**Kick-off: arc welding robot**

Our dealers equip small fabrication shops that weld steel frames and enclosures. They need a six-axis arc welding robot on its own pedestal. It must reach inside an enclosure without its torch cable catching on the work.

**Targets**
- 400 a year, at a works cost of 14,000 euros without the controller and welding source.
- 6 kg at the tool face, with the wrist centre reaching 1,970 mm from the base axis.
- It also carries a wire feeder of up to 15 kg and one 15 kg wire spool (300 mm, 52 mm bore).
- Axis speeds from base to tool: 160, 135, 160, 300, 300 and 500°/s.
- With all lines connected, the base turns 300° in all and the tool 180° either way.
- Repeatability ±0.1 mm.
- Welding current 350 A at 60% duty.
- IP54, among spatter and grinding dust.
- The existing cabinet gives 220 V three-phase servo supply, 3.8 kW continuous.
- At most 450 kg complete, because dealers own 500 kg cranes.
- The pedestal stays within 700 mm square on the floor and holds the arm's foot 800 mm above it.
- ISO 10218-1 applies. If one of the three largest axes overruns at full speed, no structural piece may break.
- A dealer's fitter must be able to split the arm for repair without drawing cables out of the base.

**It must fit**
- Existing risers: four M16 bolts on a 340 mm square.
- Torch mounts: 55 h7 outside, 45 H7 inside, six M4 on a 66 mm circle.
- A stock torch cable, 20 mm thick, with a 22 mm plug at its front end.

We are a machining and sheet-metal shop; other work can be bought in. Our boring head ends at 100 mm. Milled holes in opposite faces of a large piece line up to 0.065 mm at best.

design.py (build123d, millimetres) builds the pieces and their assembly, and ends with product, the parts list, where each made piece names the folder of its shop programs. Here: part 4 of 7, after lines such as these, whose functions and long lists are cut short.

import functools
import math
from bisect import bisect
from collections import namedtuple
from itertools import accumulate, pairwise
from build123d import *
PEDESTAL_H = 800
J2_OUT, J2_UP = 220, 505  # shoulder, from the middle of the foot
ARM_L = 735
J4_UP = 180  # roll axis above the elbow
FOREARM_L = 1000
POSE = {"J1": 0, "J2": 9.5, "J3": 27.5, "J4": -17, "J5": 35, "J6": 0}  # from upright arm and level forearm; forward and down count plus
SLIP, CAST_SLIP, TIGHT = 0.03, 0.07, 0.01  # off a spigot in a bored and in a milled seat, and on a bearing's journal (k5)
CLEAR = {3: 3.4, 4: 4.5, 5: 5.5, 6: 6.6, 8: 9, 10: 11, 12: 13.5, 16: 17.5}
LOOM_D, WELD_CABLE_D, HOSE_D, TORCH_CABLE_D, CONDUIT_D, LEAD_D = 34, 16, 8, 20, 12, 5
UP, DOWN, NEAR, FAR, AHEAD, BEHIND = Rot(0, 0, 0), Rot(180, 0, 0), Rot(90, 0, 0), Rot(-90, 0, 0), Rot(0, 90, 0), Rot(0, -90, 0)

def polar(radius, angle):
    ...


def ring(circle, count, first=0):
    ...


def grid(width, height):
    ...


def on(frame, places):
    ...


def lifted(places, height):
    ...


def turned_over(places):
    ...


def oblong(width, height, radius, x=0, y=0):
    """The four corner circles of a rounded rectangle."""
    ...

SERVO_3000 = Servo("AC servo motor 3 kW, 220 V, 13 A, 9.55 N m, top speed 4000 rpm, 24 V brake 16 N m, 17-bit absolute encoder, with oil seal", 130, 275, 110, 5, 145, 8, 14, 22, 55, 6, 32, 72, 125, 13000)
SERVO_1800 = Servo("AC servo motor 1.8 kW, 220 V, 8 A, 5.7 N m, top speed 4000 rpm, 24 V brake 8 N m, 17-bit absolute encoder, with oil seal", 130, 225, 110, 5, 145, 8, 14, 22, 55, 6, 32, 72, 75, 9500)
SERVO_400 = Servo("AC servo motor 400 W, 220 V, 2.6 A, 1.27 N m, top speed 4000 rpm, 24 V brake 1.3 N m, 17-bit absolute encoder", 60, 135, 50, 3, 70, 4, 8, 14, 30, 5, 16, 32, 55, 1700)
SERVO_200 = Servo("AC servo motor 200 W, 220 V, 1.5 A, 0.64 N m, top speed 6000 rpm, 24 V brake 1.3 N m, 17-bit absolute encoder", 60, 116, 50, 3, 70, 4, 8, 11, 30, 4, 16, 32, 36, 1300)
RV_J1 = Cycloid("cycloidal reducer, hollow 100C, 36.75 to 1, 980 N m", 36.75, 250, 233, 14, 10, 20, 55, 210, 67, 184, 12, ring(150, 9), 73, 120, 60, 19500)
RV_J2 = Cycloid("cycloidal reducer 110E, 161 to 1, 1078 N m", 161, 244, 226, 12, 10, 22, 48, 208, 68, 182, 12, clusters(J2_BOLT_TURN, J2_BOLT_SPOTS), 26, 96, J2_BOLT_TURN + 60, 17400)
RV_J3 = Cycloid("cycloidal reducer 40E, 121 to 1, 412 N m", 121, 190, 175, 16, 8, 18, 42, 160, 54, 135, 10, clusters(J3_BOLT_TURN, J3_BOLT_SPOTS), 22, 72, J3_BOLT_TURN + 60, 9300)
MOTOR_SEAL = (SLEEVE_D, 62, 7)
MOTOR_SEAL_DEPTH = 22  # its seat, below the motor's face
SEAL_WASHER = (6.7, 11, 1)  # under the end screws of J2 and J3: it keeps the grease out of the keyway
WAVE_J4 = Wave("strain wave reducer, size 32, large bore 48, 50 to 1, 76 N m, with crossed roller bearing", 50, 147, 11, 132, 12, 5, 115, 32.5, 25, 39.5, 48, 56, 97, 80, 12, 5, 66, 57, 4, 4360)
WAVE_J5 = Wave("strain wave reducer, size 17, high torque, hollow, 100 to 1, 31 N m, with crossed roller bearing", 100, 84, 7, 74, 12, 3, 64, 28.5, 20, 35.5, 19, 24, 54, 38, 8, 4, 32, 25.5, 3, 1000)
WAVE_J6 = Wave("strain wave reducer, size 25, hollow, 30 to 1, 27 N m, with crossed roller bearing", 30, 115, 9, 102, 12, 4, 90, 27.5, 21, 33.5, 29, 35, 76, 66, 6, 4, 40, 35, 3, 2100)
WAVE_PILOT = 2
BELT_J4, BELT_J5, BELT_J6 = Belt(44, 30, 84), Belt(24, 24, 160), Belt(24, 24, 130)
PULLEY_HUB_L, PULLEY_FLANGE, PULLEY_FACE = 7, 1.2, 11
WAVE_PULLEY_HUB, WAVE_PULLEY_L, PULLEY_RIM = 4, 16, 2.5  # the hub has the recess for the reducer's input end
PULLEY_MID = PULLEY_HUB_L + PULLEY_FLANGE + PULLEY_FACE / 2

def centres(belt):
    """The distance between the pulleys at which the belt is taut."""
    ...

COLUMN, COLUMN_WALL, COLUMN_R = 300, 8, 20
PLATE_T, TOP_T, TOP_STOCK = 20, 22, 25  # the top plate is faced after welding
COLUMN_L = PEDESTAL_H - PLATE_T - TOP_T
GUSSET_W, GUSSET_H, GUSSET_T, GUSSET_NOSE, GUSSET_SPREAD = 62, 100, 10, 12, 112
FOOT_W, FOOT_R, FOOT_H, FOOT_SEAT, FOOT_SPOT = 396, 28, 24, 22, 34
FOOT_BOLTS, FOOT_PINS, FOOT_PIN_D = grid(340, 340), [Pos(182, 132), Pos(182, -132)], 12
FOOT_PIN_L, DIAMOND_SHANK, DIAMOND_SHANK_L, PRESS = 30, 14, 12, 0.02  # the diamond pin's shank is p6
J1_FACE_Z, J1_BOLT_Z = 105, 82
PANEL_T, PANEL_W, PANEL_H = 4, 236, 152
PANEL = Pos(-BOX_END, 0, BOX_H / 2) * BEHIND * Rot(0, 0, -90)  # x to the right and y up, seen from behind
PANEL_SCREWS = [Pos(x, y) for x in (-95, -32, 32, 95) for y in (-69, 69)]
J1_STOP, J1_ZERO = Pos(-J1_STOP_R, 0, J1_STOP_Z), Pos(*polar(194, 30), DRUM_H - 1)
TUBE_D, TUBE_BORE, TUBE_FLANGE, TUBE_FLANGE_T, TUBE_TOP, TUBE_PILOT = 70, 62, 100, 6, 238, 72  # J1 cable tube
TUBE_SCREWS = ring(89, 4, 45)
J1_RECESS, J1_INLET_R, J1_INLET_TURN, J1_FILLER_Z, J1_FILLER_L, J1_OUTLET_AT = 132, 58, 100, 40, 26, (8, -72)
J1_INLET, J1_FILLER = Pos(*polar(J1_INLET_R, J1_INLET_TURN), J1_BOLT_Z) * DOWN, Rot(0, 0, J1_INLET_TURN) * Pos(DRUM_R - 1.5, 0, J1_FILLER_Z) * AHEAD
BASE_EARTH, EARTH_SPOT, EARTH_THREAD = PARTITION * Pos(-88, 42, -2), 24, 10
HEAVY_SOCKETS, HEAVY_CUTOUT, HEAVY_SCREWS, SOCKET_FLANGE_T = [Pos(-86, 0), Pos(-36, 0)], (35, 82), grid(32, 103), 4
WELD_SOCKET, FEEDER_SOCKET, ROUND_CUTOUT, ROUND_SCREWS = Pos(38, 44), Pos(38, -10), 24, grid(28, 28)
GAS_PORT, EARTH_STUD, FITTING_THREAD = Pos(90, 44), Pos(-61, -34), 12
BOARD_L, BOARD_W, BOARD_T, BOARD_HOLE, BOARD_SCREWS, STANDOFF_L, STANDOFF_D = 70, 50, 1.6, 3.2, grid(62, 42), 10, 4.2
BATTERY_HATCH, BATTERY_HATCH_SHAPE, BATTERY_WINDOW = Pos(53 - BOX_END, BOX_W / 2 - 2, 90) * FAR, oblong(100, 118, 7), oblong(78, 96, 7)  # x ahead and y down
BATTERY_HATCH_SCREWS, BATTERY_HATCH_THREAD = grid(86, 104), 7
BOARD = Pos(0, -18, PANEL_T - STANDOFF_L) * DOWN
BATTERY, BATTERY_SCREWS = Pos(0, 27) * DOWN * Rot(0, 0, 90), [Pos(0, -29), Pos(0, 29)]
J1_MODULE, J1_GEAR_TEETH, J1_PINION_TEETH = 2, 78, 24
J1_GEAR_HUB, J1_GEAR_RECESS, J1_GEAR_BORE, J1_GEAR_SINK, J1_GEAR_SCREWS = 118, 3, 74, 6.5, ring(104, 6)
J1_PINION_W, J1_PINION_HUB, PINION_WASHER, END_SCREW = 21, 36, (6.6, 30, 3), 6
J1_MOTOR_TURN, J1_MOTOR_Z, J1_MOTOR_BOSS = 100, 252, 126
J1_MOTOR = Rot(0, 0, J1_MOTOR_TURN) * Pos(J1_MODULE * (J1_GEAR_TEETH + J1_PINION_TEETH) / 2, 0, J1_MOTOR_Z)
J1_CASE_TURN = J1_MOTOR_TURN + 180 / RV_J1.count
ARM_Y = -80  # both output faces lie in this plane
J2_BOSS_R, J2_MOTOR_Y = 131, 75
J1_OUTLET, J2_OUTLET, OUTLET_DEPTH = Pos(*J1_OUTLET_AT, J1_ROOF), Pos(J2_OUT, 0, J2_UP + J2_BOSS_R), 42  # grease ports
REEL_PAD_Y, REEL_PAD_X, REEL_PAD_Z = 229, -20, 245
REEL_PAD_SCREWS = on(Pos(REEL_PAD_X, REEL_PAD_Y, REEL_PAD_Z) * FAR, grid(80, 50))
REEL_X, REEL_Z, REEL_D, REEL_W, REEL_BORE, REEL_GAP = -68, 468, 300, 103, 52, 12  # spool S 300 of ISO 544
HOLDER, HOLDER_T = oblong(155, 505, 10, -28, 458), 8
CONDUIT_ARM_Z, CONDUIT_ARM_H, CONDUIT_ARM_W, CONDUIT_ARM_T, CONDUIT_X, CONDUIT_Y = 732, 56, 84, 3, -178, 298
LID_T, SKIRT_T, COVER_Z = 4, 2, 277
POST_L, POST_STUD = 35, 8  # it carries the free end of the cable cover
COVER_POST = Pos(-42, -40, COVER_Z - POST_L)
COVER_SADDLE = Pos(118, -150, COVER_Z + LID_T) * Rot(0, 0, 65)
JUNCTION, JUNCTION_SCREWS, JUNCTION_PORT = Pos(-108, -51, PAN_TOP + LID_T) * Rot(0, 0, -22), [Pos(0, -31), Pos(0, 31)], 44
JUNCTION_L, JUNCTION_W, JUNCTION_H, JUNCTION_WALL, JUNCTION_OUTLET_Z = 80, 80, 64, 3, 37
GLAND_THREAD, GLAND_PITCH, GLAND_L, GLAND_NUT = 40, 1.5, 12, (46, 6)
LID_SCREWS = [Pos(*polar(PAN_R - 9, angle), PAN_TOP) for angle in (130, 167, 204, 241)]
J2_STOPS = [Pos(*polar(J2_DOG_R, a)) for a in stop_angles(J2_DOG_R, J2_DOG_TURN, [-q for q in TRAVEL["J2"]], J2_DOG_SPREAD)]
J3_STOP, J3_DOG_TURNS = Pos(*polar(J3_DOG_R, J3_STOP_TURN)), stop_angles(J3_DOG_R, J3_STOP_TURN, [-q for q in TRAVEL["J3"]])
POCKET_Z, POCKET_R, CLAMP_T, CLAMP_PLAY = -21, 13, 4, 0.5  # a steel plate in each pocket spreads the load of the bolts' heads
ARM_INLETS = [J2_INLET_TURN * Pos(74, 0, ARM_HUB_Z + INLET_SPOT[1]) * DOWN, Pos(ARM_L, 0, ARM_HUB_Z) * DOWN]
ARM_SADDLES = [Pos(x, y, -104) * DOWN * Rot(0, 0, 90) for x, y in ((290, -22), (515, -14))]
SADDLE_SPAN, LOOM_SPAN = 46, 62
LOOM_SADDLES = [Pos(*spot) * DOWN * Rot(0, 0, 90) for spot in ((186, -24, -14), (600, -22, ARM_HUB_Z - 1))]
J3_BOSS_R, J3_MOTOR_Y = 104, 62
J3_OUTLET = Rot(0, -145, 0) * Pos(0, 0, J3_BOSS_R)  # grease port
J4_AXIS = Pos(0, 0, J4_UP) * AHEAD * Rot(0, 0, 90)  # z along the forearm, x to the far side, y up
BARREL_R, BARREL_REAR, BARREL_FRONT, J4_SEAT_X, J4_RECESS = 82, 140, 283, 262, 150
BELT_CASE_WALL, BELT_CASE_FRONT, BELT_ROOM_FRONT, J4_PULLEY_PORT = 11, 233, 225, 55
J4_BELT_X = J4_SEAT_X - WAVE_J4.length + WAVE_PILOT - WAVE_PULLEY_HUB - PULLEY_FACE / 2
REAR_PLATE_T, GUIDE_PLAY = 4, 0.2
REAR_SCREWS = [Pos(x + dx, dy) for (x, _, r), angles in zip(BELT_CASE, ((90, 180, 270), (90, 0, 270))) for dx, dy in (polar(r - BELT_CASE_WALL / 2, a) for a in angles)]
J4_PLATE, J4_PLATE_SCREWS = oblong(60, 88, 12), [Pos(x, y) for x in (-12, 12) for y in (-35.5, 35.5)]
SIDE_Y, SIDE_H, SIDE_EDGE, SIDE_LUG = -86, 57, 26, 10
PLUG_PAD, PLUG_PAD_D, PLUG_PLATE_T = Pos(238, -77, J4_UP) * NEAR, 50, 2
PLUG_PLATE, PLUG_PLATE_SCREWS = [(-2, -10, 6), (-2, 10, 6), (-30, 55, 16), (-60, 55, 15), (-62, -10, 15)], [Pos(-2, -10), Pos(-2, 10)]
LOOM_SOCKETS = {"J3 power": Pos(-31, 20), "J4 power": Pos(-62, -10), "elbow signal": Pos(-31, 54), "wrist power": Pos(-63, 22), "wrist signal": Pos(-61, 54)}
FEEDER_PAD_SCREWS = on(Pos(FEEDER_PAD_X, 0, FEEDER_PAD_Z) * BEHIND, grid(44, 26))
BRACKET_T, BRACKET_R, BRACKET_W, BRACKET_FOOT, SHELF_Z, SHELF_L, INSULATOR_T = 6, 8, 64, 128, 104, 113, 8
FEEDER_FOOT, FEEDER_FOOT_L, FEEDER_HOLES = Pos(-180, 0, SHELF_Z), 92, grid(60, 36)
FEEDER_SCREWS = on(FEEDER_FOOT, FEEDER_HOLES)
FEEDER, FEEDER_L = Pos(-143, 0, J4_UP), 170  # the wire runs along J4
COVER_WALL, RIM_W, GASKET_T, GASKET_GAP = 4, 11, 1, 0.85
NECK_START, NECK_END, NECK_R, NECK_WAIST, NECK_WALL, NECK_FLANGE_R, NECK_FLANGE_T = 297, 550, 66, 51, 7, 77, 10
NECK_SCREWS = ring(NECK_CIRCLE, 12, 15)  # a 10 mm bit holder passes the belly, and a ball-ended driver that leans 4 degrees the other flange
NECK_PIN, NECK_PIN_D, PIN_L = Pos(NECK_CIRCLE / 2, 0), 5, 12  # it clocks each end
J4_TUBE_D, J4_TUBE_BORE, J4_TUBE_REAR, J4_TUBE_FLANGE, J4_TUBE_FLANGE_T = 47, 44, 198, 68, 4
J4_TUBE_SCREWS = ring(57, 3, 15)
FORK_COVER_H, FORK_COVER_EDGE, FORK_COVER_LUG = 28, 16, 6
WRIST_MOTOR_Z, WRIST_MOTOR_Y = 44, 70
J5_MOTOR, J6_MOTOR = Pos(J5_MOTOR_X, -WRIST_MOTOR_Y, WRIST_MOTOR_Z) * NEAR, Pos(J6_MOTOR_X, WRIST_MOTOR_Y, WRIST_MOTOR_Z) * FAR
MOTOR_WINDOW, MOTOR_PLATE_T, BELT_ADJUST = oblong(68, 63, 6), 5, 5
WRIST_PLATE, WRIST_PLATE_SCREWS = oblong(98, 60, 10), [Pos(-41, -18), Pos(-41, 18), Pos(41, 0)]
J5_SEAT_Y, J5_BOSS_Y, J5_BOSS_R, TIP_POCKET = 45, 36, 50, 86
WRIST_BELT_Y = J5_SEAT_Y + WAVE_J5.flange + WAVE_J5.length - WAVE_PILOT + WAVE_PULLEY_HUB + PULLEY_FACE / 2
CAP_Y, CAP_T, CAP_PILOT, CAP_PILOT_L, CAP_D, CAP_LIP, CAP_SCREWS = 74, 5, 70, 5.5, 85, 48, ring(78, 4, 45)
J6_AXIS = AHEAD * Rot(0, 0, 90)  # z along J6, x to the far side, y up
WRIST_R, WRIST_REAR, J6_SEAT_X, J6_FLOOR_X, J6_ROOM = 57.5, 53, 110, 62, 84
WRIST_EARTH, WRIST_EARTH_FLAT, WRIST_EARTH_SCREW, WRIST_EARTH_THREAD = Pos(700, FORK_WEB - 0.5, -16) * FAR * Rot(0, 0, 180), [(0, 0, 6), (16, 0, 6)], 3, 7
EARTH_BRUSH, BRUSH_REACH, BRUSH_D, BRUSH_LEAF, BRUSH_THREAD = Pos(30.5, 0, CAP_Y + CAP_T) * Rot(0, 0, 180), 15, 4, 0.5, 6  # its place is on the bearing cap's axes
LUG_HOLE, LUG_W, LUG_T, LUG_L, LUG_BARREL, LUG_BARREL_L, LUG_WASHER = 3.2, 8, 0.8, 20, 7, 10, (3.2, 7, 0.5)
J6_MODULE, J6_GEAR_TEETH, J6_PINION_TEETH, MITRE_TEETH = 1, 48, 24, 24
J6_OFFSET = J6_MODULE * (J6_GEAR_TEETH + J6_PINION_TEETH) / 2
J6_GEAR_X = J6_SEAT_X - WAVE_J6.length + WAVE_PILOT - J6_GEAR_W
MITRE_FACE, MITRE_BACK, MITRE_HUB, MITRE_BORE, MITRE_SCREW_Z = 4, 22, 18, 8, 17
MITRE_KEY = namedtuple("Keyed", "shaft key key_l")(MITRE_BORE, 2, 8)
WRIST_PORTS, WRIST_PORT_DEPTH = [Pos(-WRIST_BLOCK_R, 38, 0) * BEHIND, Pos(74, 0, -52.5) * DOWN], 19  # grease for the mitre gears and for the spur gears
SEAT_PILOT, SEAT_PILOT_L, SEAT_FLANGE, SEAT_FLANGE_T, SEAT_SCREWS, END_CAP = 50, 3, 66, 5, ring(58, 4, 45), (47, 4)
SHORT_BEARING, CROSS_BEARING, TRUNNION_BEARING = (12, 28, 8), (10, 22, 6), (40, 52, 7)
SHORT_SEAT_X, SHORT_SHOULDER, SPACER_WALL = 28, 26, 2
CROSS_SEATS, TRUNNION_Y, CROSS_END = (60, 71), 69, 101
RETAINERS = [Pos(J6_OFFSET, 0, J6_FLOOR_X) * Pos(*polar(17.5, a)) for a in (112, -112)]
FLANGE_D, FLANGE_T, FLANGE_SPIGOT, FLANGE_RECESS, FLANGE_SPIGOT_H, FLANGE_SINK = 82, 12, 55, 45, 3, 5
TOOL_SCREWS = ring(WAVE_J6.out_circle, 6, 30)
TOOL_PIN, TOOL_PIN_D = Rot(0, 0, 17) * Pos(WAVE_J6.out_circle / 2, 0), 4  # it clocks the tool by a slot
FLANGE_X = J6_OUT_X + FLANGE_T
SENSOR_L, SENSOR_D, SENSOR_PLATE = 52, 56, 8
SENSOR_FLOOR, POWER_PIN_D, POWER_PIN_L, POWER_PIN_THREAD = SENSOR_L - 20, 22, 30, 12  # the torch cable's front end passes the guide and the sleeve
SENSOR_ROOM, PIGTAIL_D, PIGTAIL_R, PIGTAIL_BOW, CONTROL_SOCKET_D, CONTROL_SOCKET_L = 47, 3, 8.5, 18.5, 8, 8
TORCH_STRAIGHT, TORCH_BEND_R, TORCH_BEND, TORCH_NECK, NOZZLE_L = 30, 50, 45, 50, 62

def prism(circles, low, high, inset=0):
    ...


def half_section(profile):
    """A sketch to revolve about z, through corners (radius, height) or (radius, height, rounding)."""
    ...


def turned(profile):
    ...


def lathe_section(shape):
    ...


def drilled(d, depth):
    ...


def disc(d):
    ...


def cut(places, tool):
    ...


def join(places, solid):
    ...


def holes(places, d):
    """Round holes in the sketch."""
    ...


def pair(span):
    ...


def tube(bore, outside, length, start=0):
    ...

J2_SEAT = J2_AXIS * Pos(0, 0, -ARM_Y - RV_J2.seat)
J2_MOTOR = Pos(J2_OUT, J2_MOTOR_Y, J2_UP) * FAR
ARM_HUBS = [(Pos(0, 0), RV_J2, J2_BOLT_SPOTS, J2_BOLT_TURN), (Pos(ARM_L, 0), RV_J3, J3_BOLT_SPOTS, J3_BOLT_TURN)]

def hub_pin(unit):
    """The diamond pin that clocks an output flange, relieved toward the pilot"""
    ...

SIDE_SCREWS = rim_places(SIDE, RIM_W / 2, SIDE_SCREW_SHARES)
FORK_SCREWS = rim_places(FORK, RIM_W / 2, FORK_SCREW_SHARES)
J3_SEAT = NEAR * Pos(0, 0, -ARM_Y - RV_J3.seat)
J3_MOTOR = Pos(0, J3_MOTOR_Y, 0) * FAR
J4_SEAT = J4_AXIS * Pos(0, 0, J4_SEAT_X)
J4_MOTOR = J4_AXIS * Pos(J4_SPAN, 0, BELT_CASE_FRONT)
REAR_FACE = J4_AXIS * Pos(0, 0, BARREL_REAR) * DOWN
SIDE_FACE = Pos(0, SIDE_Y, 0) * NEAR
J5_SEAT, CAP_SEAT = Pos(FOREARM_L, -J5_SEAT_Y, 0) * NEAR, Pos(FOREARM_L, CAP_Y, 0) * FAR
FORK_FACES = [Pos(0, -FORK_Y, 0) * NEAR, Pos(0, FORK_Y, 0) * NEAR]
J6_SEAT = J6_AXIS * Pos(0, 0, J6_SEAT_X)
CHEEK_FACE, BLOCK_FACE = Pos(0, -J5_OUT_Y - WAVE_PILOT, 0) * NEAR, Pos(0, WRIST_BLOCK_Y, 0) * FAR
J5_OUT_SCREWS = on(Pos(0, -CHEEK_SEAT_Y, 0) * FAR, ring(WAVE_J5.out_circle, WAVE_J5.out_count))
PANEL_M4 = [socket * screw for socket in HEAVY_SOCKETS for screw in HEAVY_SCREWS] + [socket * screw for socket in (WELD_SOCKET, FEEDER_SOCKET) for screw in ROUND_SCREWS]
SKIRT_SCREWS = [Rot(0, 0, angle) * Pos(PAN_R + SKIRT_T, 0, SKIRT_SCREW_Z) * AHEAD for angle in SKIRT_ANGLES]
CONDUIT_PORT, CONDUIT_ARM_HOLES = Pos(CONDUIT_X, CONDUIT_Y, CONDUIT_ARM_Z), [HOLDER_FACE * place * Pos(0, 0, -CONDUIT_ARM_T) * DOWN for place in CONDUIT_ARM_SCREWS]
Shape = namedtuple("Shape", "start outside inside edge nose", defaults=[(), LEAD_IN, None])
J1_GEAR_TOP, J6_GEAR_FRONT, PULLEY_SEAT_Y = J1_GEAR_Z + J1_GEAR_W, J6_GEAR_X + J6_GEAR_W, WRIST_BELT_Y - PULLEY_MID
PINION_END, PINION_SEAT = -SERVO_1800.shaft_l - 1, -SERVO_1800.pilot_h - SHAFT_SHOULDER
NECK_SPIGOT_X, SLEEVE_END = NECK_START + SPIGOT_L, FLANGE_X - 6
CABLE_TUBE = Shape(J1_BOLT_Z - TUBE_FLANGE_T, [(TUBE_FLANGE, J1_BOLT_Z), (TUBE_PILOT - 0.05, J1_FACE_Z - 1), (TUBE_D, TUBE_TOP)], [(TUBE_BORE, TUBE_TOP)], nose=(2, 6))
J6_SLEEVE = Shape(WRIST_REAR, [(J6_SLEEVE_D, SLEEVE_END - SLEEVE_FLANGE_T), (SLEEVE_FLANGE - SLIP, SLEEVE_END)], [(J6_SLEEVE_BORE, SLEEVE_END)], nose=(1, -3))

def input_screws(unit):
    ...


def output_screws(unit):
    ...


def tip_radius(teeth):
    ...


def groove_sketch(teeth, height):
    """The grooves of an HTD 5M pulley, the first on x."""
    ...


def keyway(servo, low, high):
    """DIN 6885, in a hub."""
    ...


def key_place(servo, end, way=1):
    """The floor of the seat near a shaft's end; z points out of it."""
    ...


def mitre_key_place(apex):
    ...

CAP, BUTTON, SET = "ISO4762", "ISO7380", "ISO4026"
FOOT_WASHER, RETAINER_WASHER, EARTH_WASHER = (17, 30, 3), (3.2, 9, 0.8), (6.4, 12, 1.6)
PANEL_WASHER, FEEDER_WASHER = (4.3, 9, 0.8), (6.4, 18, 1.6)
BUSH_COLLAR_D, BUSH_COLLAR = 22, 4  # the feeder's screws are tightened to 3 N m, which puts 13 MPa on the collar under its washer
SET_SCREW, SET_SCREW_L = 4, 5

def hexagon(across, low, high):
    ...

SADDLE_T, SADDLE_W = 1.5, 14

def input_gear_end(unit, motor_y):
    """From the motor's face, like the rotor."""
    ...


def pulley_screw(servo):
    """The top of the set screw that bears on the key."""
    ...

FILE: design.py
def make_motor_pulley(servo, teeth):
    flange, face = round(2 * tip_radius(teeth) + 2 * PULLEY_RIM), PULLEY_HUB_L + PULLEY_FLANGE
    steps = [(servo.shaft + 16, PULLEY_HUB_L), (flange, face), (2 * tip_radius(teeth), face + PULLEY_FACE), (flange, face + PULLEY_FACE + PULLEY_FLANGE)]
    with BuildPart() as pulley:
        revolve(lathe_section(Shape(0, steps, [(servo.shaft, steps[-1][1])], 0)), Axis.Z)
        extrude(groove_sketch(teeth, face), PULLEY_FACE, (0, 0, 1), mode=Mode.SUBTRACT)
        add(keyway(servo, 0, steps[-1][1]), mode=Mode.SUBTRACT)
        cut([pulley_screw(servo) * Pos(0, 0, 2)], drilled(SET_SCREW, SET_SCREW_L + 2))
    return pulley.part


MITRE_SCREW = mitre_key_place(0) * Pos(0, 0, MITRE_KEY.key + SET_SCREW_L)


def make_mitre_gear():
    """Straight bevel teeth, from the apex of their cone."""
    cone = J6_MODULE * MITRE_TEETH / math.sqrt(2)
    toe = 1 - MITRE_FACE / cone
    spot = lambda up, share=1: ((cone + up) * share / math.sqrt(2), (cone - up) * share / math.sqrt(2))
    gap = [(-1.25, 0.48), (-0.6, 0.62), (0, 0.84), (0.6, 1.1), (1.2, 1.44)]  # height and half width, in modules
    ends = [Wire.make_polygon([(spot(h * J6_MODULE, share)[0], way * w * J6_MODULE * share, spot(h * J6_MODULE, share)[1]) for way in (1, -1) for h, w in gap[::way]]) for share in (toe - 0.1, 1.1)]
    with BuildPart() as gear:
        revolve(half_section([(MITRE_BORE / 2, spot(-2, toe)[1]), spot(-2, toe), spot(J6_MODULE, toe), spot(J6_MODULE), spot(-2), (MITRE_HUB / 2, spot(-2)[1]), (MITRE_HUB / 2, MITRE_BACK), (MITRE_BORE / 2, MITRE_BACK)]), Axis.Z)
        cut([Rot(0, 0, 360 * (k + 0.5) / MITRE_TEETH) for k in range(MITRE_TEETH)], Solid.make_loft(ends))
        add(keyway(MITRE_KEY, 0, MITRE_BACK), mode=Mode.SUBTRACT)
        cut([MITRE_SCREW], drilled(SET_SCREW, SET_SCREW_L))
    return gear.part


# ---------------------------------------------------------------- sockets, battery and junction box


def make_heavy_socket():
    with BuildPart() as socket:
        with BuildSketch():
            RectangleRounded(43, 113, 5)
            holes(HEAVY_SCREWS, CLEAR[4])
        extrude(amount=SOCKET_FLANGE_T)
        add(prism(oblong(43, 93, 5), 0, 29))
        add(prism(oblong(HEAVY_CUTOUT[0] - 1, HEAVY_CUTOUT[1] - 2, 3), -20, 0))
        add(prism(oblong(35, 85, 2), 18, 29), mode=Mode.SUBTRACT)
        join([Pos(x, y) for x in (-8, 8) for y in range(-30, 31, 12)], prism(disc(2.5), 18, 27))
    return socket.part


def make_round_socket(bore):
    with BuildPart() as socket:
        with BuildSketch():
            RectangleRounded(37, 37, 4)
            holes(ROUND_SCREWS, CLEAR[4])
        extrude(amount=SOCKET_FLANGE_T)
        revolve(half_section([(0, -24), (ROUND_CUTOUT / 2 - 0.5, -24), (ROUND_CUTOUT / 2 - 0.5, 0), (14, 0), (14, 24, 1), (bore / 2, 24), (bore / 2, 8), (0, 8)]), Axis.Z)
    return socket.part


def make_loom_socket(size):
    """It goes through its plate from behind, and a nut holds it."""
    with BuildPart() as socket:
        revolve(lathe_section(Shape(-size.tail, [(size.thread, -3), (size.plug, 0), (size.thread, size.length)])), Axis.Z)
    return socket.part


def make_loom_plug(size):
    """With its coupling ring; its crimp contacts are latched in once the lead has passed the loom's gland."""
    with BuildPart() as part:
        revolve(lathe_section(Shape(size.length - 6, [(size.plug, size.length + 5), (size.plug - 5, size.top)])), Axis.Z)
        add(prism(disc(size.thread), 0, size.length), mode=Mode.SUBTRACT)
    return part.part


def make_battery_pack():
    with BuildPart() as pack:
        with BuildSketch():
            RectangleRounded(33, 66, 4)
            holes(BATTERY_SCREWS, CLEAR[3])
        extrude(amount=2)
        join([Pos(x, 0, 9) * NEAR for x in (-7.5, 7.5)], prism(disc(14.5), -25, 25))
    return pack.part


JUNCTION_OUTLET, JUNCTION_LID_SCREWS = Pos(JUNCTION_L / 2, 0, JUNCTION_OUTLET_Z) * AHEAD, grid(JUNCTION_L - 12, JUNCTION_W - 12)


def make_junction_box():
    with BuildPart() as box:
        with BuildSketch():
            RectangleRounded(JUNCTION_L, JUNCTION_W, 6)
        extrude(amount=JUNCTION_H)
        offset(amount=-JUNCTION_WALL, openings=box.faces().sort_by(Axis.Z)[-1])
        join(JUNCTION_LID_SCREWS, prism(disc(10), 0, JUNCTION_H))
        cut(lifted(JUNCTION_LID_SCREWS, JUNCTION_H), drilled(4, 12))
        cut(lifted(JUNCTION_SCREWS, JUNCTION_WALL), drilled(CLEAR[4], JUNCTION_WALL))
        cut([Pos(0, 0, JUNCTION_WALL)], drilled(JUNCTION_PORT, JUNCTION_WALL))
        cut([JUNCTION_OUTLET], drilled(GLAND_THREAD + 0.5, JUNCTION_WALL))
    return box.part


def make_junction_lid():
    with BuildPart() as lid:
        with BuildSketch():
            RectangleRounded(JUNCTION_L, JUNCTION_W, 6)
            holes(JUNCTION_LID_SCREWS, CLEAR[4])
        extrude(amount=JUNCTION_WALL)
    return lid.part


# ---------------------------------------------------------------- wire reel (z from the holder)
REEL_BARREL, REEL_FULL, REEL_CHEEK, REEL_PIN, REEL_NUT_L, REEL_THREAD = 212, 280, 4, Pos(44.5, 0), 16, 48
REEL_END = REEL_GAP + REEL_W


def make_reel_spindle():
    with BuildPart() as spindle:
        revolve(lathe_section(Shape(0, [(60, 4), (25, REEL_END - 10), (34, REEL_END)])), Axis.Z)
        cut([DOWN], drilled(12, 24))
    return spindle.part


def make_reel_hub():
    end = REEL_END + REEL_NUT_L + 2
    with BuildPart() as hub:
        revolve(lathe_section(Shape(4, [(130, REEL_GAP), (REEL_BORE - 0.4, REEL_END - 1), (REEL_THREAD, end)], [(25.2, REEL_END - 10), (36, end)])), Axis.Z)
        add(REEL_PIN * prism(disc(9.5), REEL_GAP, REEL_GAP + 12))
    return hub.part


def make_reel_nut():
    with BuildPart() as nut:
        revolve(lathe_section(Shape(0, [(80, 5), (62, REEL_NUT_L)], [(REEL_THREAD, REEL_NUT_L)], 1)), Axis.Z)
    return nut.part


def make_spool():
    r, barrel, hub = REEL_D / 2, REEL_BARREL / 2, REEL_BORE / 2
    with BuildPart() as spool:
        revolve(half_section([(hub, 0), (r, 0, 1), (r, REEL_CHEEK, 1), (barrel, REEL_CHEEK), (barrel, REEL_W - REEL_CHEEK), (r, REEL_W - REEL_CHEEK, 1), (r, REEL_W, 1), (barrel - 3, REEL_W),
                              (barrel - 3, REEL_CHEEK), (hub + 4, REEL_CHEEK), (hub + 4, REEL_W), (hub, REEL_W)]), Axis.Z)
        join([Rot(0, 0, 30 + 60 * k) for k in range(6)], Pos(hub + 2, -1.5, 1) * Solid.make_box(barrel - hub - 4, 3, REEL_W - 3))
        cut([REEL_PIN * Pos(0, 0, REEL_CHEEK)], drilled(10, REEL_CHEEK))
    return spool.part


def make_wire_coil():
    with BuildPart() as coil:
        add(tube(REEL_BARREL, REEL_FULL, REEL_W - 2 * REEL_CHEEK, REEL_CHEEK))
    return coil.part


# ---------------------------------------------------------------- wire feeder (origin on the wire, x toward the torch)
FEEDER_BASE, FEEDER_PLATE_Y, FEED_ROLL_D, FEED_ROLLS, FEEDER_PLUG_END = SHELF_Z + INSULATOR_T - J4_UP, 12, 37, grid(64, 37), 200
FEEDER_THREADS = [FEEDER.inverse() * place * Pos(0, 0, INSULATOR_T) * DOWN for place in FEEDER_SCREWS]
FEEDER_MOTOR, FEEDER_PLUG_THREAD = Pos(0, FEEDER_PLATE_Y + 14, -14) * NEAR, 12
FEEDER_MOTOR_SCREWS = on(FEEDER_MOTOR, [Pos(*polar(32, angle)) for angle in (90, 245, 295)])
FEEDER_STUD, FEEDER_VALVE = Pos(FEEDER_L / 2 - 9, -26, 0) * NEAR, Pos(66, 0, -42)
FEEDER_LUG, FEEDER_LUG_L = Pos(FEEDER_L / 2 + 21, -35, 0) * AHEAD, 38  # the welding cable leaves the stud along the wire, clear of the lower arm
VALVE_OUTLET, GAS_NIPPLE_X, GAS_NIPPLE_R = 19, 106, 21
TORCH_SOCKET = Pos(0, 29, FEEDER_L / 2 + 44) * FAR  # on the torch connector, for the control cores of the torch cable


def make_feeder_frame():
    with BuildPart() as frame:
        add(Pos(FEEDER_FOOT.position.X - FEEDER.position.X, 0) * prism(oblong(FEEDER_FOOT_L, 56, 6), FEEDER_BASE, FEEDER_BASE + 13))
        add(NEAR * prism(oblong(FEEDER_L, 100, 14, y=-8), -FEEDER_PLATE_Y - 14, -FEEDER_PLATE_Y))
        for x, width in ((9 - FEEDER_L / 2, 18), (0, 12), (FEEDER_L / 2 - 9, 18)):  # wire guides
            add(NEAR * prism(oblong(width, 26, 3, x), -FEEDER_PLATE_Y, 12))
        for way in (1, -1):  # pressure arms
            add(NEAR * prism([(10 * way, 46, 8), (76 * way, 46, 7)], -FEEDER_PLATE_Y - 6, 12))
        add(Pos(-FEEDER_L / 2, 0, 0) * BEHIND * turned([(0, 0), (10, 0), (10, 14), (8, 14), (8, 26, 1), (0, 26)]))
        r = FEED_ROLL_D / 2 - 0.3
        join(on(NEAR, FEED_ROLLS), turned([(0, -FEEDER_PLATE_Y), (r, -FEEDER_PLATE_Y), (r, -1), (r - 0.8, 0), (r, 1), (r, 6), (9, 6), (9, 16, 2), (0, 16)]))
        join([Pos(x, 0, 50) for x in (-66, 66)], turned([(0, 0), (4, 0), (4, 6), (9, 6), (10, 22, 3), (0, 22)]))  # tension knobs
        add(FEEDER_STUD * hexagon(13, -14, 4))
        add(FEEDER_LUG * prism(disc(WELD_CABLE_D), -FEEDER_LUG_L, 0))
        cut(FEEDER_THREADS, drilled(6, 13))
        cut(lifted(FEEDER_MOTOR_SCREWS, 14), drilled(CLEAR[5], 14))
        cut([AHEAD * Pos(0, 0, FEEDER_L / 2)], drilled(FEEDER_PLUG_THREAD, 16))
    return frame.part


def make_feeder_motor():
    with BuildPart() as motor:
        add(FEEDER_MOTOR * turned([(0, 0), (38, 0), (38, -44, 8), (0, -44)]))
        add(FEEDER_MOTOR * Pos(0, -8, -31) * BEHIND * Rot(0, 0, 45) * turned([(0, 0), (22, 0), (22, 36), (30, 36, 2), (30, 128, 6), (0, 128)]))
        cut(FEEDER_MOTOR_SCREWS, drilled(5, 14))
    return motor.part


def make_gas_valve():
    with BuildPart() as valve:
        add(NEAR * prism(oblong(30, 26, 3), -FEEDER_PLATE_Y, 14))
        add(AHEAD * prism(disc(10), 0, VALVE_OUTLET))
    return valve.part


def make_torch_connector():
    start = FEEDER_L / 2
    with BuildPart() as connector:
        revolve(half_section([(0, start - 13), (FEEDER_PLUG_THREAD / 2, start - 13), (FEEDER_PLUG_THREAD / 2, start), (24, start), (24, start + 14, 3), (19, start + 14), (19, start + 30), (23, start + 30, 2), (23, start + 58, 4), (18, start + 60), (13, FEEDER_PLUG_END, 2), (0, FEEDER_PLUG_END)]), Axis.Z)
        add(Pos(0, 0, GAS_NIPPLE_X) * AHEAD * prism(disc(8), 0, GAS_NIPPLE_R))
        add(TORCH_SOCKET * prism(disc(CONTROL_SOCKET_D), -CONTROL_SOCKET_L, 0))
    return connector.part


# ---------------------------------------------------------------- torch (z from the tool face; it bends toward y)
TORCH_TIP = Pos(0, TORCH_BEND_R, SENSOR_L + TORCH_STRAIGHT) * Rot(-TORCH_BEND, 0, 0) * Pos(0, -TORCH_BEND_R, TORCH_NECK)
TORCH_NECK_D = 18
SENSOR_SOCKET = Pos(-(POWER_PIN_D + SENSOR_ROOM) / 4, 0, SENSOR_FLOOR - CONTROL_SOCKET_L) * DOWN  # beside the power pin


def make_shock_sensor():
    r, spigot = SENSOR_D / 2, FLANGE_SPIGOT / 2
    with BuildPart() as sensor:
        revolve(half_section([(SENSOR_ROOM / 2, FLANGE_SPIGOT_H + 0.5), (spigot, FLANGE_SPIGOT_H + 0.5), (spigot, 0), (FLANGE_D / 2, 0), (FLANGE_D / 2, SENSOR_PLATE, 1), (r, SENSOR_PLATE), (r, SENSOR_L - 14, 2),
                              (r - 6, SENSOR_L - 12), (r - 9, SENSOR_L, 2), (0, SENSOR_L), (0, SENSOR_FLOOR), (SENSOR_ROOM / 2, SENSOR_FLOOR)]), Axis.Z)
        add(SENSOR_SOCKET * prism(disc(CONTROL_SOCKET_D), -CONTROL_SOCKET_L, 0))
        cut(lifted(TOOL_SCREWS, SENSOR_PLATE), drilled(CLEAR[4], SENSOR_PLATE))
        cut([TOOL_PIN], prism([(x, 0, (TOOL_PIN_D + SLIP) / 2) for x in (-0.5, 0.5)], 0, SENSOR_PLATE))
        cut([Pos(0, 0, SENSOR_FLOOR) * DOWN], drilled(POWER_PIN_THREAD, POWER_PIN_THREAD + 2))
    return sensor.part


def make_power_pin():
    """The front end of the torch cable; the torch is screwed on to it."""
    with BuildPart() as pin:
        revolve(lathe_section(Shape(SENSOR_FLOOR - POWER_PIN_L, [(POWER_PIN_D, SENSOR_FLOOR), (POWER_PIN_THREAD, SENSOR_FLOOR + POWER_PIN_THREAD)], (), 1)), Axis.Z)
        split(bisect_by=Plane.YZ.offset(PIGTAIL_R - PIGTAIL_D / 2), keep=Keep.BOTTOM)
    return pin.part


def make_torch_neck():
    with BuildPart() as neck:
        with BuildLine(Plane.YZ):
            straight = Line((0, SENSOR_L), (0, SENSOR_L + TORCH_STRAIGHT))
            TangentArc(straight @ 1, (TORCH_BEND_R - polar(TORCH_BEND_R, TORCH_BEND)[0], SENSOR_L + TORCH_STRAIGHT + polar(TORCH_BEND_R, TORCH_BEND)[1]), tangent=straight % 1)
        with BuildSketch(Plane.XY.offset(SENSOR_L)):
            Circle(TORCH_NECK_D / 2)
        sweep()
        add(TORCH_TIP * turned([(0, -TORCH_NECK), (TORCH_NECK_D / 2, -TORCH_NECK), (TORCH_NECK_D / 2, 20), (3, 24), (3, NOZZLE_L - 6), (1.5, NOZZLE_L), (0, NOZZLE_L)]))
        add(turned([(0, SENSOR_L), (16, SENSOR_L), (16, SENSOR_L + 18, 3), (0, SENSOR_L + 18)]))
    return neck.part


def make_gas_nozzle():
    r = TORCH_NECK_D / 2
    with BuildPart() as nozzle:
        revolve(half_section([(r, 0), (r + 3, 0), (r + 3, NOZZLE_L - 22, 20), (r, NOZZLE_L), (r - 1.5, NOZZLE_L), (r, NOZZLE_L - 22)]), Axis.Z)
    return nozzle.part


# ---------------------------------------------------------------- where the links and the drives stand
BASE = Pos(0, 0, PEDESTAL_H)
TURRET = BASE * Rot(0, 0, POSE["J1"])
SHOULDER = TURRET * Pos(J2_OUT, 0, J2_UP) * Rot(0, POSE["J2"], 0)
LOWER_ARM = SHOULDER * Pos(0, ARM_Y, 0) * FAR * Rot(0, 0, -90)
ELBOW = SHOULDER * Pos(0, 0, ARM_L) * Rot(0, POSE["J3"], 0)
FOREARM = ELBOW * Pos(0, 0, J4_UP) * Rot(POSE["J4"], 0, 0)
WRIST = FOREARM * Pos(FOREARM_L, 0, 0) * Rot(0, POSE["J5"], 0)
NECK, J6 = FOREARM * J6_AXIS, WRIST * J6_AXIS
TOOL = J6 * Rot(0, 0, POSE["J6"])
TOOL_FACE = TOOL * Pos(0, 0, FLANGE_X)

GUSSETS = [turn * Pos(COLUMN / 2, y + way * GUSSET_T / 2, z) * Rot(90 * way, 0, 0) for z, way in ((PLATE_T, 1), (PLATE_T + COLUMN_L, -1))
           for turn in (Rot(0, 0, 90 * k) for k in range(4)) for y in (-GUSSET_SPREAD, GUSSET_SPREAD)]

PANEL_IN, PANEL_OUT = BASE * PANEL * Pos(0, 0, GASKET_GAP), BASE * PANEL * Pos(0, 0, GASKET_GAP + PANEL_T)
HATCH_IN, HATCH_OUT = BASE * BATTERY_HATCH * Pos(0, 0, GASKET_GAP), BASE * BATTERY_HATCH * Pos(0, 0, GASKET_GAP + PANEL_T)
PLUG_AT = {name: ELBOW * PLUG_PAD * place for name, place in LOOM_SOCKETS.items()}
J3_PLUG, POWER_PLUGS, SIGNAL_PLUGS = PLUG_AT["J3 power"], [PLUG_AT["J4 power"], PLUG_AT["wrist power"]], [PLUG_AT["elbow signal"], PLUG_AT["wrist signal"]]
REEL, BOX = TURRET * Pos(REEL_X, REEL_PAD_Y + HOLDER_T, REEL_Z) * FAR, TURRET * JUNCTION
FEEDER_AT = ELBOW * FEEDER
FITTINGS, FITTING_NUTS = [PANEL_OUT * GAS_PORT, TURRET * CONDUIT_PORT], [PANEL_IN * GAS_PORT * DOWN, TURRET * CONDUIT_PORT * DOWN * Pos(0, 0, CONDUIT_ARM_T)]
LOOM_CLIPS, CABLE_CLIPS = [TURRET * COVER_SADDLE, *on(LOWER_ARM, LOOM_SADDLES)], on(LOWER_ARM, ARM_SADDLES)
SIDE_COVER, REAR_PLATE = ELBOW * SIDE_FACE * Pos(0, 0, GASKET_GAP), ELBOW * REAR_FACE * Pos(0, 0, GASKET_GAP)
FORK_COVERS = [FOREARM * face * Pos(0, 0, way * GASKET_GAP) for face, way in zip(FORK_FACES, (1, -1))]

J1_CARRIER, J2_CARRIER, J3_CARRIER = BASE * Pos(0, 0, J1_FACE_Z), LOWER_ARM, LOWER_ARM * Pos(ARM_L, 0)
J1_CASE = TURRET * Pos(0, 0, J1_FACE_Z) * Rot(0, 0, J1_CASE_TURN)
J2_CASE = TURRET * Pos(J2_OUT, ARM_Y, J2_UP) * FAR * Rot(0, 0, 180 / RV_J2.count)
J3_CASE = ELBOW * Pos(0, ARM_Y, 0) * FAR * Rot(0, 0, 180 / RV_J3.count)
J1_WHEEL = TURRET * Rot(0, 0, J1_MOTOR_TURN)
J4_UNIT, J5_UNIT, J6_UNIT = ELBOW * J4_SEAT, FOREARM * J5_SEAT * Pos(0, 0, WAVE_J5.flange) * DOWN, WRIST * J6_SEAT * Rot(0, 0, 180 / WAVE_J6.count)
J4_OUTPUT, J5_OUTPUT, J6_OUTPUT = NECK * Pos(0, 0, J4_SEAT_X), WRIST * Pos(0, -J5_SEAT_Y - WAVE_J5.flange, 0) * FAR, TOOL * Pos(0, 0, J6_SEAT_X)

# a belt's place: origin in the driven pulley, x toward the motor, z away from it
J5_TILT, J6_TILT = (math.degrees(math.asin(WRIST_MOTOR_Z / centres(belt))) for belt in (BELT_J5, BELT_J6))
J4_BELT = ELBOW * J4_AXIS * Pos(0, 0, J4_BELT_X) * DOWN
J5_BELT = FOREARM * Pos(FOREARM_L, -WRIST_BELT_Y, 0) * NEAR * Rot(0, 0, 180 - J5_TILT)
J6_BELT = FOREARM * Pos(FOREARM_L, WRIST_BELT_Y, 0) * FAR * Rot(0, 0, 180 + J6_TILT)
J4_PULLEY, J5_PULLEY = (belt * Pos(0, 0, -PULLEY_FACE / 2 - WAVE_PULLEY_HUB) for belt in (J4_BELT, J5_BELT))
J4_INPUT, J5_INPUT = (pulley * Pos(0, 0, WAVE_PILOT - unit.length) * DOWN for pulley, unit in ((J4_PULLEY, WAVE_J4), (J5_PULLEY, WAVE_J5)))
CROSS_TURN = 180 + J6_TILT - POSE["J5"]
CROSS, SHORT = WRIST * FAR * Rot(0, 0, CROSS_TURN), J6 * Pos(J6_OFFSET, 0) * Rot(0, 0, 180 / J6_PINION_TEETH - CROSS_TURN)
J6_WHEEL = J6 * Rot(0, 0, CROSS_TURN * J6_PINION_TEETH / J6_GEAR_TEETH)
MITRES = [SHORT, CROSS * Pos(0, 0, J6_OFFSET)]
SHORT_SEATS = [SHORT * Pos(0, 0, z) for z in (SHORT_SEAT_X, J6_FLOOR_X - SHORT_BEARING[2])]
CROSS_BEARINGS, TRUNNION = [CROSS * Pos(0, 0, z) for z in CROSS_SEATS], WRIST * FAR * Pos(0, 0, TRUNNION_Y)
MITRE_SPACER, BEARING_SPACER = ((SHORT_BEARING[0] + 0.1, SHORT_BEARING[0] + 2 * SPACER_WALL, length) for length in (SHORT_SEAT_X - MITRE_BACK, J6_FLOOR_X - SHORT_SEAT_X - 2 * SHORT_BEARING[2]))
# the spacers behind the mitre gears are ground at assembly to set their mesh
OUTER_SPACER = (SHORT_BEARING[1] - 2 * SPACER_WALL, SHORT_BEARING[1] - 0.1, BEARING_SPACER[2])
CROSS_SPACER = (CROSS_BEARING[0] + 0.1, 13, CROSS_SEATS[0] - J6_OFFSET - MITRE_BACK)
# the cross shaft's second bearing is pressed home against this ring, so that no force goes through the balls
INNER_SPACER = (*CROSS_SPACER[:2], CROSS_SEATS[1] - CROSS_SEATS[0] - CROSS_BEARING[2])

MOTOR = {
    "J1": TURRET * J1_MOTOR, "J2": TURRET * J2_MOTOR * Rot(0, 0, -90), "J3": ELBOW * J3_MOTOR * Rot(0, 0, 90), "J4": ELBOW * J4_MOTOR * Pos(0, 0, MOTOR_PLATE_T),
    "J5": FOREARM * J5_MOTOR * DOWN * Rot(0, 0, 180), "J6": FOREARM * J6_MOTOR * DOWN}
MOTOR_PULLEY = {axis: place * Pos(centres(belt), 0, -PULLEY_MID) for axis, place, belt in (("J4", J4_BELT, BELT_J4), ("J5", J5_BELT, BELT_J5), ("J6", J6_BELT, BELT_J6))}
ROTOR = {
    "J1": MOTOR["J1"] * Rot(0, 0, 180 / J1_PINION_TEETH), "J2": MOTOR["J2"], "J3": MOTOR["J3"],
    "J4": MOTOR_PULLEY["J4"] * Pos(0, 0, PULLEY_MID + J4_BELT_X - BELT_CASE_FRONT - MOTOR_PLATE_T) * DOWN,
    **{axis: MOTOR_PULLEY[axis] * Pos(0, 0, WRIST_MOTOR_Y - PULLEY_SEAT_Y) * DOWN for axis in ("J5", "J6")}}
MAIN_MOTORS, MAIN_ROTORS, WRIST_MOTORS, WRIST_ROTORS = ([places[axis] for axis in axes] for axes in (("J1", "J3"), ("J5", "J6")) for places in (MOTOR, ROTOR))
WRIST_PULLEYS = [MOTOR_PULLEY["J5"], MOTOR_PULLEY["J6"], CROSS * Pos(0, 0, PULLEY_SEAT_Y)]
WRIST_KEYS = [*(rotor * key_place(SERVO_200, -SERVO_200.shaft_l) for rotor in WRIST_ROTORS), CROSS * key_place(SERVO_200, CROSS_END, -1)]
MOTOR_SEALS = [MOTOR[axis] * Pos(0, 0, MOTOR_SEAL[2] - MOTOR_SEAL_DEPTH) * DOWN for axis in ("J2", "J3")]
SEAL_WASHERS = [ROTOR[axis] * Pos(0, 0, input_gear_end(unit, y)) * DOWN for axis, unit, y in (("J2", RV_J2, J2_MOTOR_Y), ("J3", RV_J3, J3_MOTOR_Y))]
BUFFERS = [BASE * J1_STOP, *on(TURRET * J2_SEAT, J2_STOPS), ELBOW * J3_SEAT * J3_STOP]
CLAMP_PLATES = [Rot(0, 0, turn) * Pos(0, 0, POCKET_Z - CLAMP_T) for turn in (0, 120, 240)]
DIAMOND_PINS = lifted([BASE * FOOT_PINS[1], *(LOWER_ARM * hub * hub_pin(unit) for hub, unit, *_ in ARM_HUBS)], -FOOT_PIN_L / 2)
NECK_PINS = [NECK * NECK_PIN * Pos(0, 0, z - PIN_L / 2) for z in (NECK_START, NECK_END)]
GREASE_PLUGS = lifted([BASE * J1_FILLER, *on(TURRET, (J1_OUTLET, J2_OUTLET)), *on(LOWER_ARM, ARM_INLETS), ELBOW * J3_OUTLET, *on(WRIST, WRIST_PORTS)], -1)
HOSE_FITTINGS = [BASE * J1_INLET, BASE * J1_FILLER * Pos(0, 0, -J1_FILLER_L) * DOWN]
J4_BUSHES, GUIDE_MOUTH = [NECK * Pos(0, 0, J4_TUBE_REAR) * DOWN, NECK * Pos(0, 0, NECK_SPIGOT_X + J4_TUBE_FLANGE_T)], REAR_PLATE * Pos(0, 0, REAR_PLATE_T)
FEEDER_BUSHES = turned_over(on(ELBOW, lifted(FEEDER_SCREWS, -BRACKET_T)))
TUBE_BUSHES, SLEEVE_BUSH = [BASE * Pos(0, 0, CABLE_TUBE.start) * DOWN, BASE * Pos(0, 0, TUBE_TOP)], TOOL * Pos(0, 0, J6_SLEEVE.start) * DOWN


def case_screws(case, unit):
    return [case * place * Pos(0, 0, unit.seat - unit.flange) * DOWN for place in ring(unit.circle, unit.count)]


def motor_screws(axis, servo):
    return on(MOTOR[axis], lifted(ring(servo.circle, 4, 45), servo.flange))


def flange_screws(place, unit):
    return on(place, lifted(ring(unit.circle, unit.count), unit.flange))


# every place is under a screw's head, with z toward the driver
Screws = namedtuple("Screws", "body standard d length places")
SCREWS = {
    "Foot bolt": Screws("base", CAP, 16, 45, on(BASE, lifted(FOOT_BOLTS, FOOT_SEAT + FOOT_WASHER[2]))),
    "J1 output bolt": Screws("base", CAP, 12, 40, turned_over(on(BASE, lifted(RV_J1.bolts, J1_BOLT_Z)))),
    "Cable tube screw": Screws("base", CAP, 5, 16, turned_over(on(BASE, lifted(TUBE_SCREWS, CABLE_TUBE.start)))),
    "Panel screw": Screws("base", CAP, 5, 12, on(PANEL_OUT, PANEL_SCREWS)),
    "Socket screw": Screws("base", CAP, 4, 8, on(PANEL_OUT, lifted(PANEL_M4, SOCKET_FLANGE_T))),
    "Earth screw": Screws("base", CAP, 6, 10, [BASE * BASE_EARTH * Pos(0, 0, EARTH_WASHER[2])]),
    "Panel earth screw": Screws("base", CAP, 4, 5, [PANEL_IN * EARTH_STUD * DOWN * Pos(0, 0, PANEL_WASHER[2])]),
    "Board screw": Screws("base", CAP, 3, 6, on(HATCH_IN * BOARD, lifted(BOARD_SCREWS, BOARD_T))),
    "Battery screw": Screws("base", CAP, 3, 6, on(HATCH_IN * BATTERY, lifted(BATTERY_SCREWS, 2))),
    "Hatch screw": Screws("base", CAP, 4, 10, on(HATCH_OUT, BATTERY_HATCH_SCREWS)),
    "J1 case screw": Screws("turret", CAP, 10, 40, case_screws(J1_CASE, RV_J1)),
    "J1 gear screw": Screws("J1 input", CAP, 6, 20, on(J1_WHEEL, lifted(J1_GEAR_SCREWS, J1_GEAR_TOP - J1_GEAR_SINK))),
    "J1 end screw": Screws("J1 rotor", CAP, END_SCREW, 16, [ROTOR["J1"] * Pos(0, 0, PINION_END - PINION_WASHER[2]) * DOWN]),
    "J1 motor screw": Screws("turret", CAP, 8, 30, motor_screws("J1", SERVO_1800)),
    "J2 case screw": Screws("turret", CAP, 10, 40, case_screws(J2_CASE, RV_J2)),
    "J2 motor screw": Screws("turret", CAP, 8, 30, motor_screws("J2", SERVO_3000)),
    "J2 end screw": Screws("J2 rotor", CAP, END_SCREW, 45, lifted(SEAL_WASHERS[:1], SEAL_WASHER[2])),
    "Lid screw": Screws("turret", BUTTON, 5, 12, on(TURRET, lifted(LID_SCREWS, LID_T))),
    "Skirt screw": Screws("turret", BUTTON, 5, 12, on(TURRET, SKIRT_SCREWS)),
    "Post screw": Screws("turret", BUTTON, 5, 10, [TURRET * COVER_POST * Pos(0, 0, POST_L + LID_T)]),
    "Box screw": Screws("turret", CAP, 4, 8, on(BOX, lifted(JUNCTION_SCREWS, JUNCTION_WALL))),
    "Box lid screw": Screws("turret", BUTTON, 4, 12, on(BOX, lifted(JUNCTION_LID_SCREWS, JUNCTION_H + JUNCTION_WALL))),
    "Cover saddle screw": Screws("turret", BUTTON, 4, 6, on(LOOM_CLIPS[0], lifted(pair(LOOM_SPAN), SADDLE_T))),
    "Holder screw": Screws("turret", CAP, 8, 25, on(TURRET, lifted(REEL_PAD_SCREWS, HOLDER_T))),
    "Spindle screw": Screws("turret", CAP, 12, 30, [REEL * DOWN * Pos(0, 0, HOLDER_T)]),
    "Conduit arm screw": Screws("turret", CAP, 8, 12, on(TURRET, CONDUIT_ARM_HOLES)),
    "J2 output bolt": Screws("lower arm", CAP, 12, 40, turned_over(on(J2_CARRIER, lifted(RV_J2.bolts, POCKET_Z - CLAMP_T)))),
    "J3 output bolt": Screws("lower arm", CAP, 10, 40, turned_over(on(J3_CARRIER, lifted(RV_J3.bolts, POCKET_Z - CLAMP_T)))),
    "Saddle screw": Screws("lower arm", BUTTON, 5, 12, [clip * Pos(0, 0, SADDLE_T) * end for clips, span in ((LOOM_CLIPS[1:], LOOM_SPAN), (CABLE_CLIPS, SADDLE_SPAN)) for clip in clips for end in pair(span)]),
    "J3 case screw": Screws("elbow", CAP, 8, 35, case_screws(J3_CASE, RV_J3)),
    "J3 motor screw": Screws("elbow", CAP, 8, 30, motor_screws("J3", SERVO_1800)),
    "J3 end screw": Screws("J3 rotor", CAP, END_SCREW, 45, lifted(SEAL_WASHERS[1:], SEAL_WASHER[2])),
    "J4 case screw": Screws("elbow", CAP, 5, 20, flange_screws(J4_UNIT, WAVE_J4)),
    "J4 pulley screw": Screws("J4 input", CAP, 4, 20, on(J4_PULLEY, lifted(input_screws(WAVE_J4), WAVE_PULLEY_L))),
    "J4 motor screw": Screws("elbow", CAP, 4, 12, motor_screws("J4", SERVO_400)),
    "J4 plate screw": Screws("elbow", CAP, 5, 12, on(MOTOR["J4"], J4_PLATE_SCREWS)),
    "J4 set screw": Screws("J4 rotor", SET, SET_SCREW, SET_SCREW_L, [MOTOR_PULLEY["J4"] * pulley_screw(SERVO_400)]),
    "Rear plate screw": Screws("elbow", CAP, 4, 12, on(REAR_PLATE, lifted(REAR_SCREWS, REAR_PLATE_T))),
    "Side cover screw": Screws("elbow", CAP, 5, 20, on(SIDE_COVER, lifted(SIDE_SCREWS, SIDE_LUG))),
    "Plug plate screw": Screws("elbow", CAP, 4, 10, on(ELBOW * PLUG_PAD, lifted(PLUG_PLATE_SCREWS, PLUG_PLATE_T))),
    "Bracket screw": Screws("elbow", CAP, 8, 20, on(ELBOW, lifted(FEEDER_PAD_SCREWS, BRACKET_T))),
    "Feeder screw": Screws("elbow", CAP, 6, 30, lifted(FEEDER_BUSHES, BUSH_COLLAR + FEEDER_WASHER[2])),
    "Feeder motor screw": Screws("elbow", CAP, 5, 25, on(FEEDER_AT, lifted(FEEDER_MOTOR_SCREWS, 14))),
    "J4 output screw": Screws("forearm", CAP, 5, 20, on(NECK, lifted(output_screws(WAVE_J4), NECK_SPIGOT_X))),
    "J4 tube screw": Screws("forearm", CAP, 4, 12, on(NECK, lifted(J4_TUBE_SCREWS, NECK_SPIGOT_X + J4_TUBE_FLANGE_T))),
    "Neck screw": Screws("forearm", CAP, 5, 20, on(NECK, lifted(NECK_SCREWS, NECK_START + NECK_FLANGE_T))),
    "Fork screw": Screws("forearm", CAP, 5, 20, turned_over(on(NECK, lifted(NECK_SCREWS, NECK_END - NECK_FLANGE_T)))),
    "J5 case screw": Screws("forearm", CAP, 3, 14, flange_screws(FOREARM * J5_SEAT, WAVE_J5)),
    "J5 pulley screw": Screws("J5 input", CAP, 3, 20, on(J5_PULLEY, lifted(input_screws(WAVE_J5), WAVE_PULLEY_L))),
    "J5 motor screw": Screws("forearm", CAP, 4, 12, motor_screws("J5", SERVO_200)),
    "J6 motor screw": Screws("forearm", CAP, 4, 12, motor_screws("J6", SERVO_200)),
    "J5 plate screw": Screws("forearm", CAP, 4, 12, on(FOREARM * J5_MOTOR, lifted(WRIST_PLATE_SCREWS, MOTOR_PLATE_T))),
    "J6 plate screw": Screws("forearm", CAP, 4, 12, on(FOREARM * J6_MOTOR, lifted(WRIST_PLATE_SCREWS, MOTOR_PLATE_T))),
    "J5 set screw": Screws("J5 rotor", SET, SET_SCREW, SET_SCREW_L, [WRIST_PULLEYS[0] * pulley_screw(SERVO_200)]),
    "J6 set screw": Screws("J6 rotor", SET, SET_SCREW, SET_SCREW_L, [WRIST_PULLEYS[1] * pulley_screw(SERVO_200)]),
    "Cross shaft set screw": Screws("cross shaft", SET, SET_SCREW, SET_SCREW_L, [WRIST_PULLEYS[2] * pulley_screw(SERVO_200), MITRES[1] * MITRE_SCREW]),
    "Pinion shaft set screw": Screws("pinion shaft", SET, SET_SCREW, SET_SCREW_L, [MITRES[0] * MITRE_SCREW]),
    "Cap screw": Screws("forearm", CAP, 3, 10, on(FOREARM * CAP_SEAT, lifted(CAP_SCREWS, CAP_T))),
    "Near cover screw": Screws("forearm", CAP, 4, 16, on(FORK_COVERS[0], lifted(FORK_SCREWS, FORK_COVER_LUG))),
    "Far cover screw": Screws("forearm", CAP, 4, 16, turned_over(on(FORK_COVERS[1], lifted(FORK_SCREWS, -FORK_COVER_LUG)))),
    "J5 output screw": Screws("wrist", CAP, 4, 16, on(WRIST, J5_OUT_SCREWS)),
    "Seat screw": Screws("wrist", CAP, 3, 10, on(WRIST * BLOCK_FACE, lifted(SEAT_SCREWS, SEAT_FLANGE_T))),
    "Retainer screw": Screws("wrist", CAP, 3, 6, on(J6, lifted(RETAINERS, RETAINER_WASHER[2]))),
    "Wrist earth screw": Screws("forearm", CAP, WRIST_EARTH_SCREW, 6, [FOREARM * WRIST_EARTH * Pos(0, 0, LUG_T + LUG_WASHER[2])]),
    "Earth brush screw": Screws("forearm", CAP, 3, 6, [FOREARM * Pos(FOREARM_L, 0, 0) * FAR * EARTH_BRUSH * Pos(0, 0, BRUSH_LEAF)]),
    "J6 case screw": Screws("wrist", CAP, 4, 16, flange_screws(J6_UNIT, WAVE_J6)),
    "J6 gear screw": Screws("J6 input", CAP, 3, 14, turned_over(on(J6_WHEEL, lifted(input_screws(WAVE_J6), J6_GEAR_X)))),
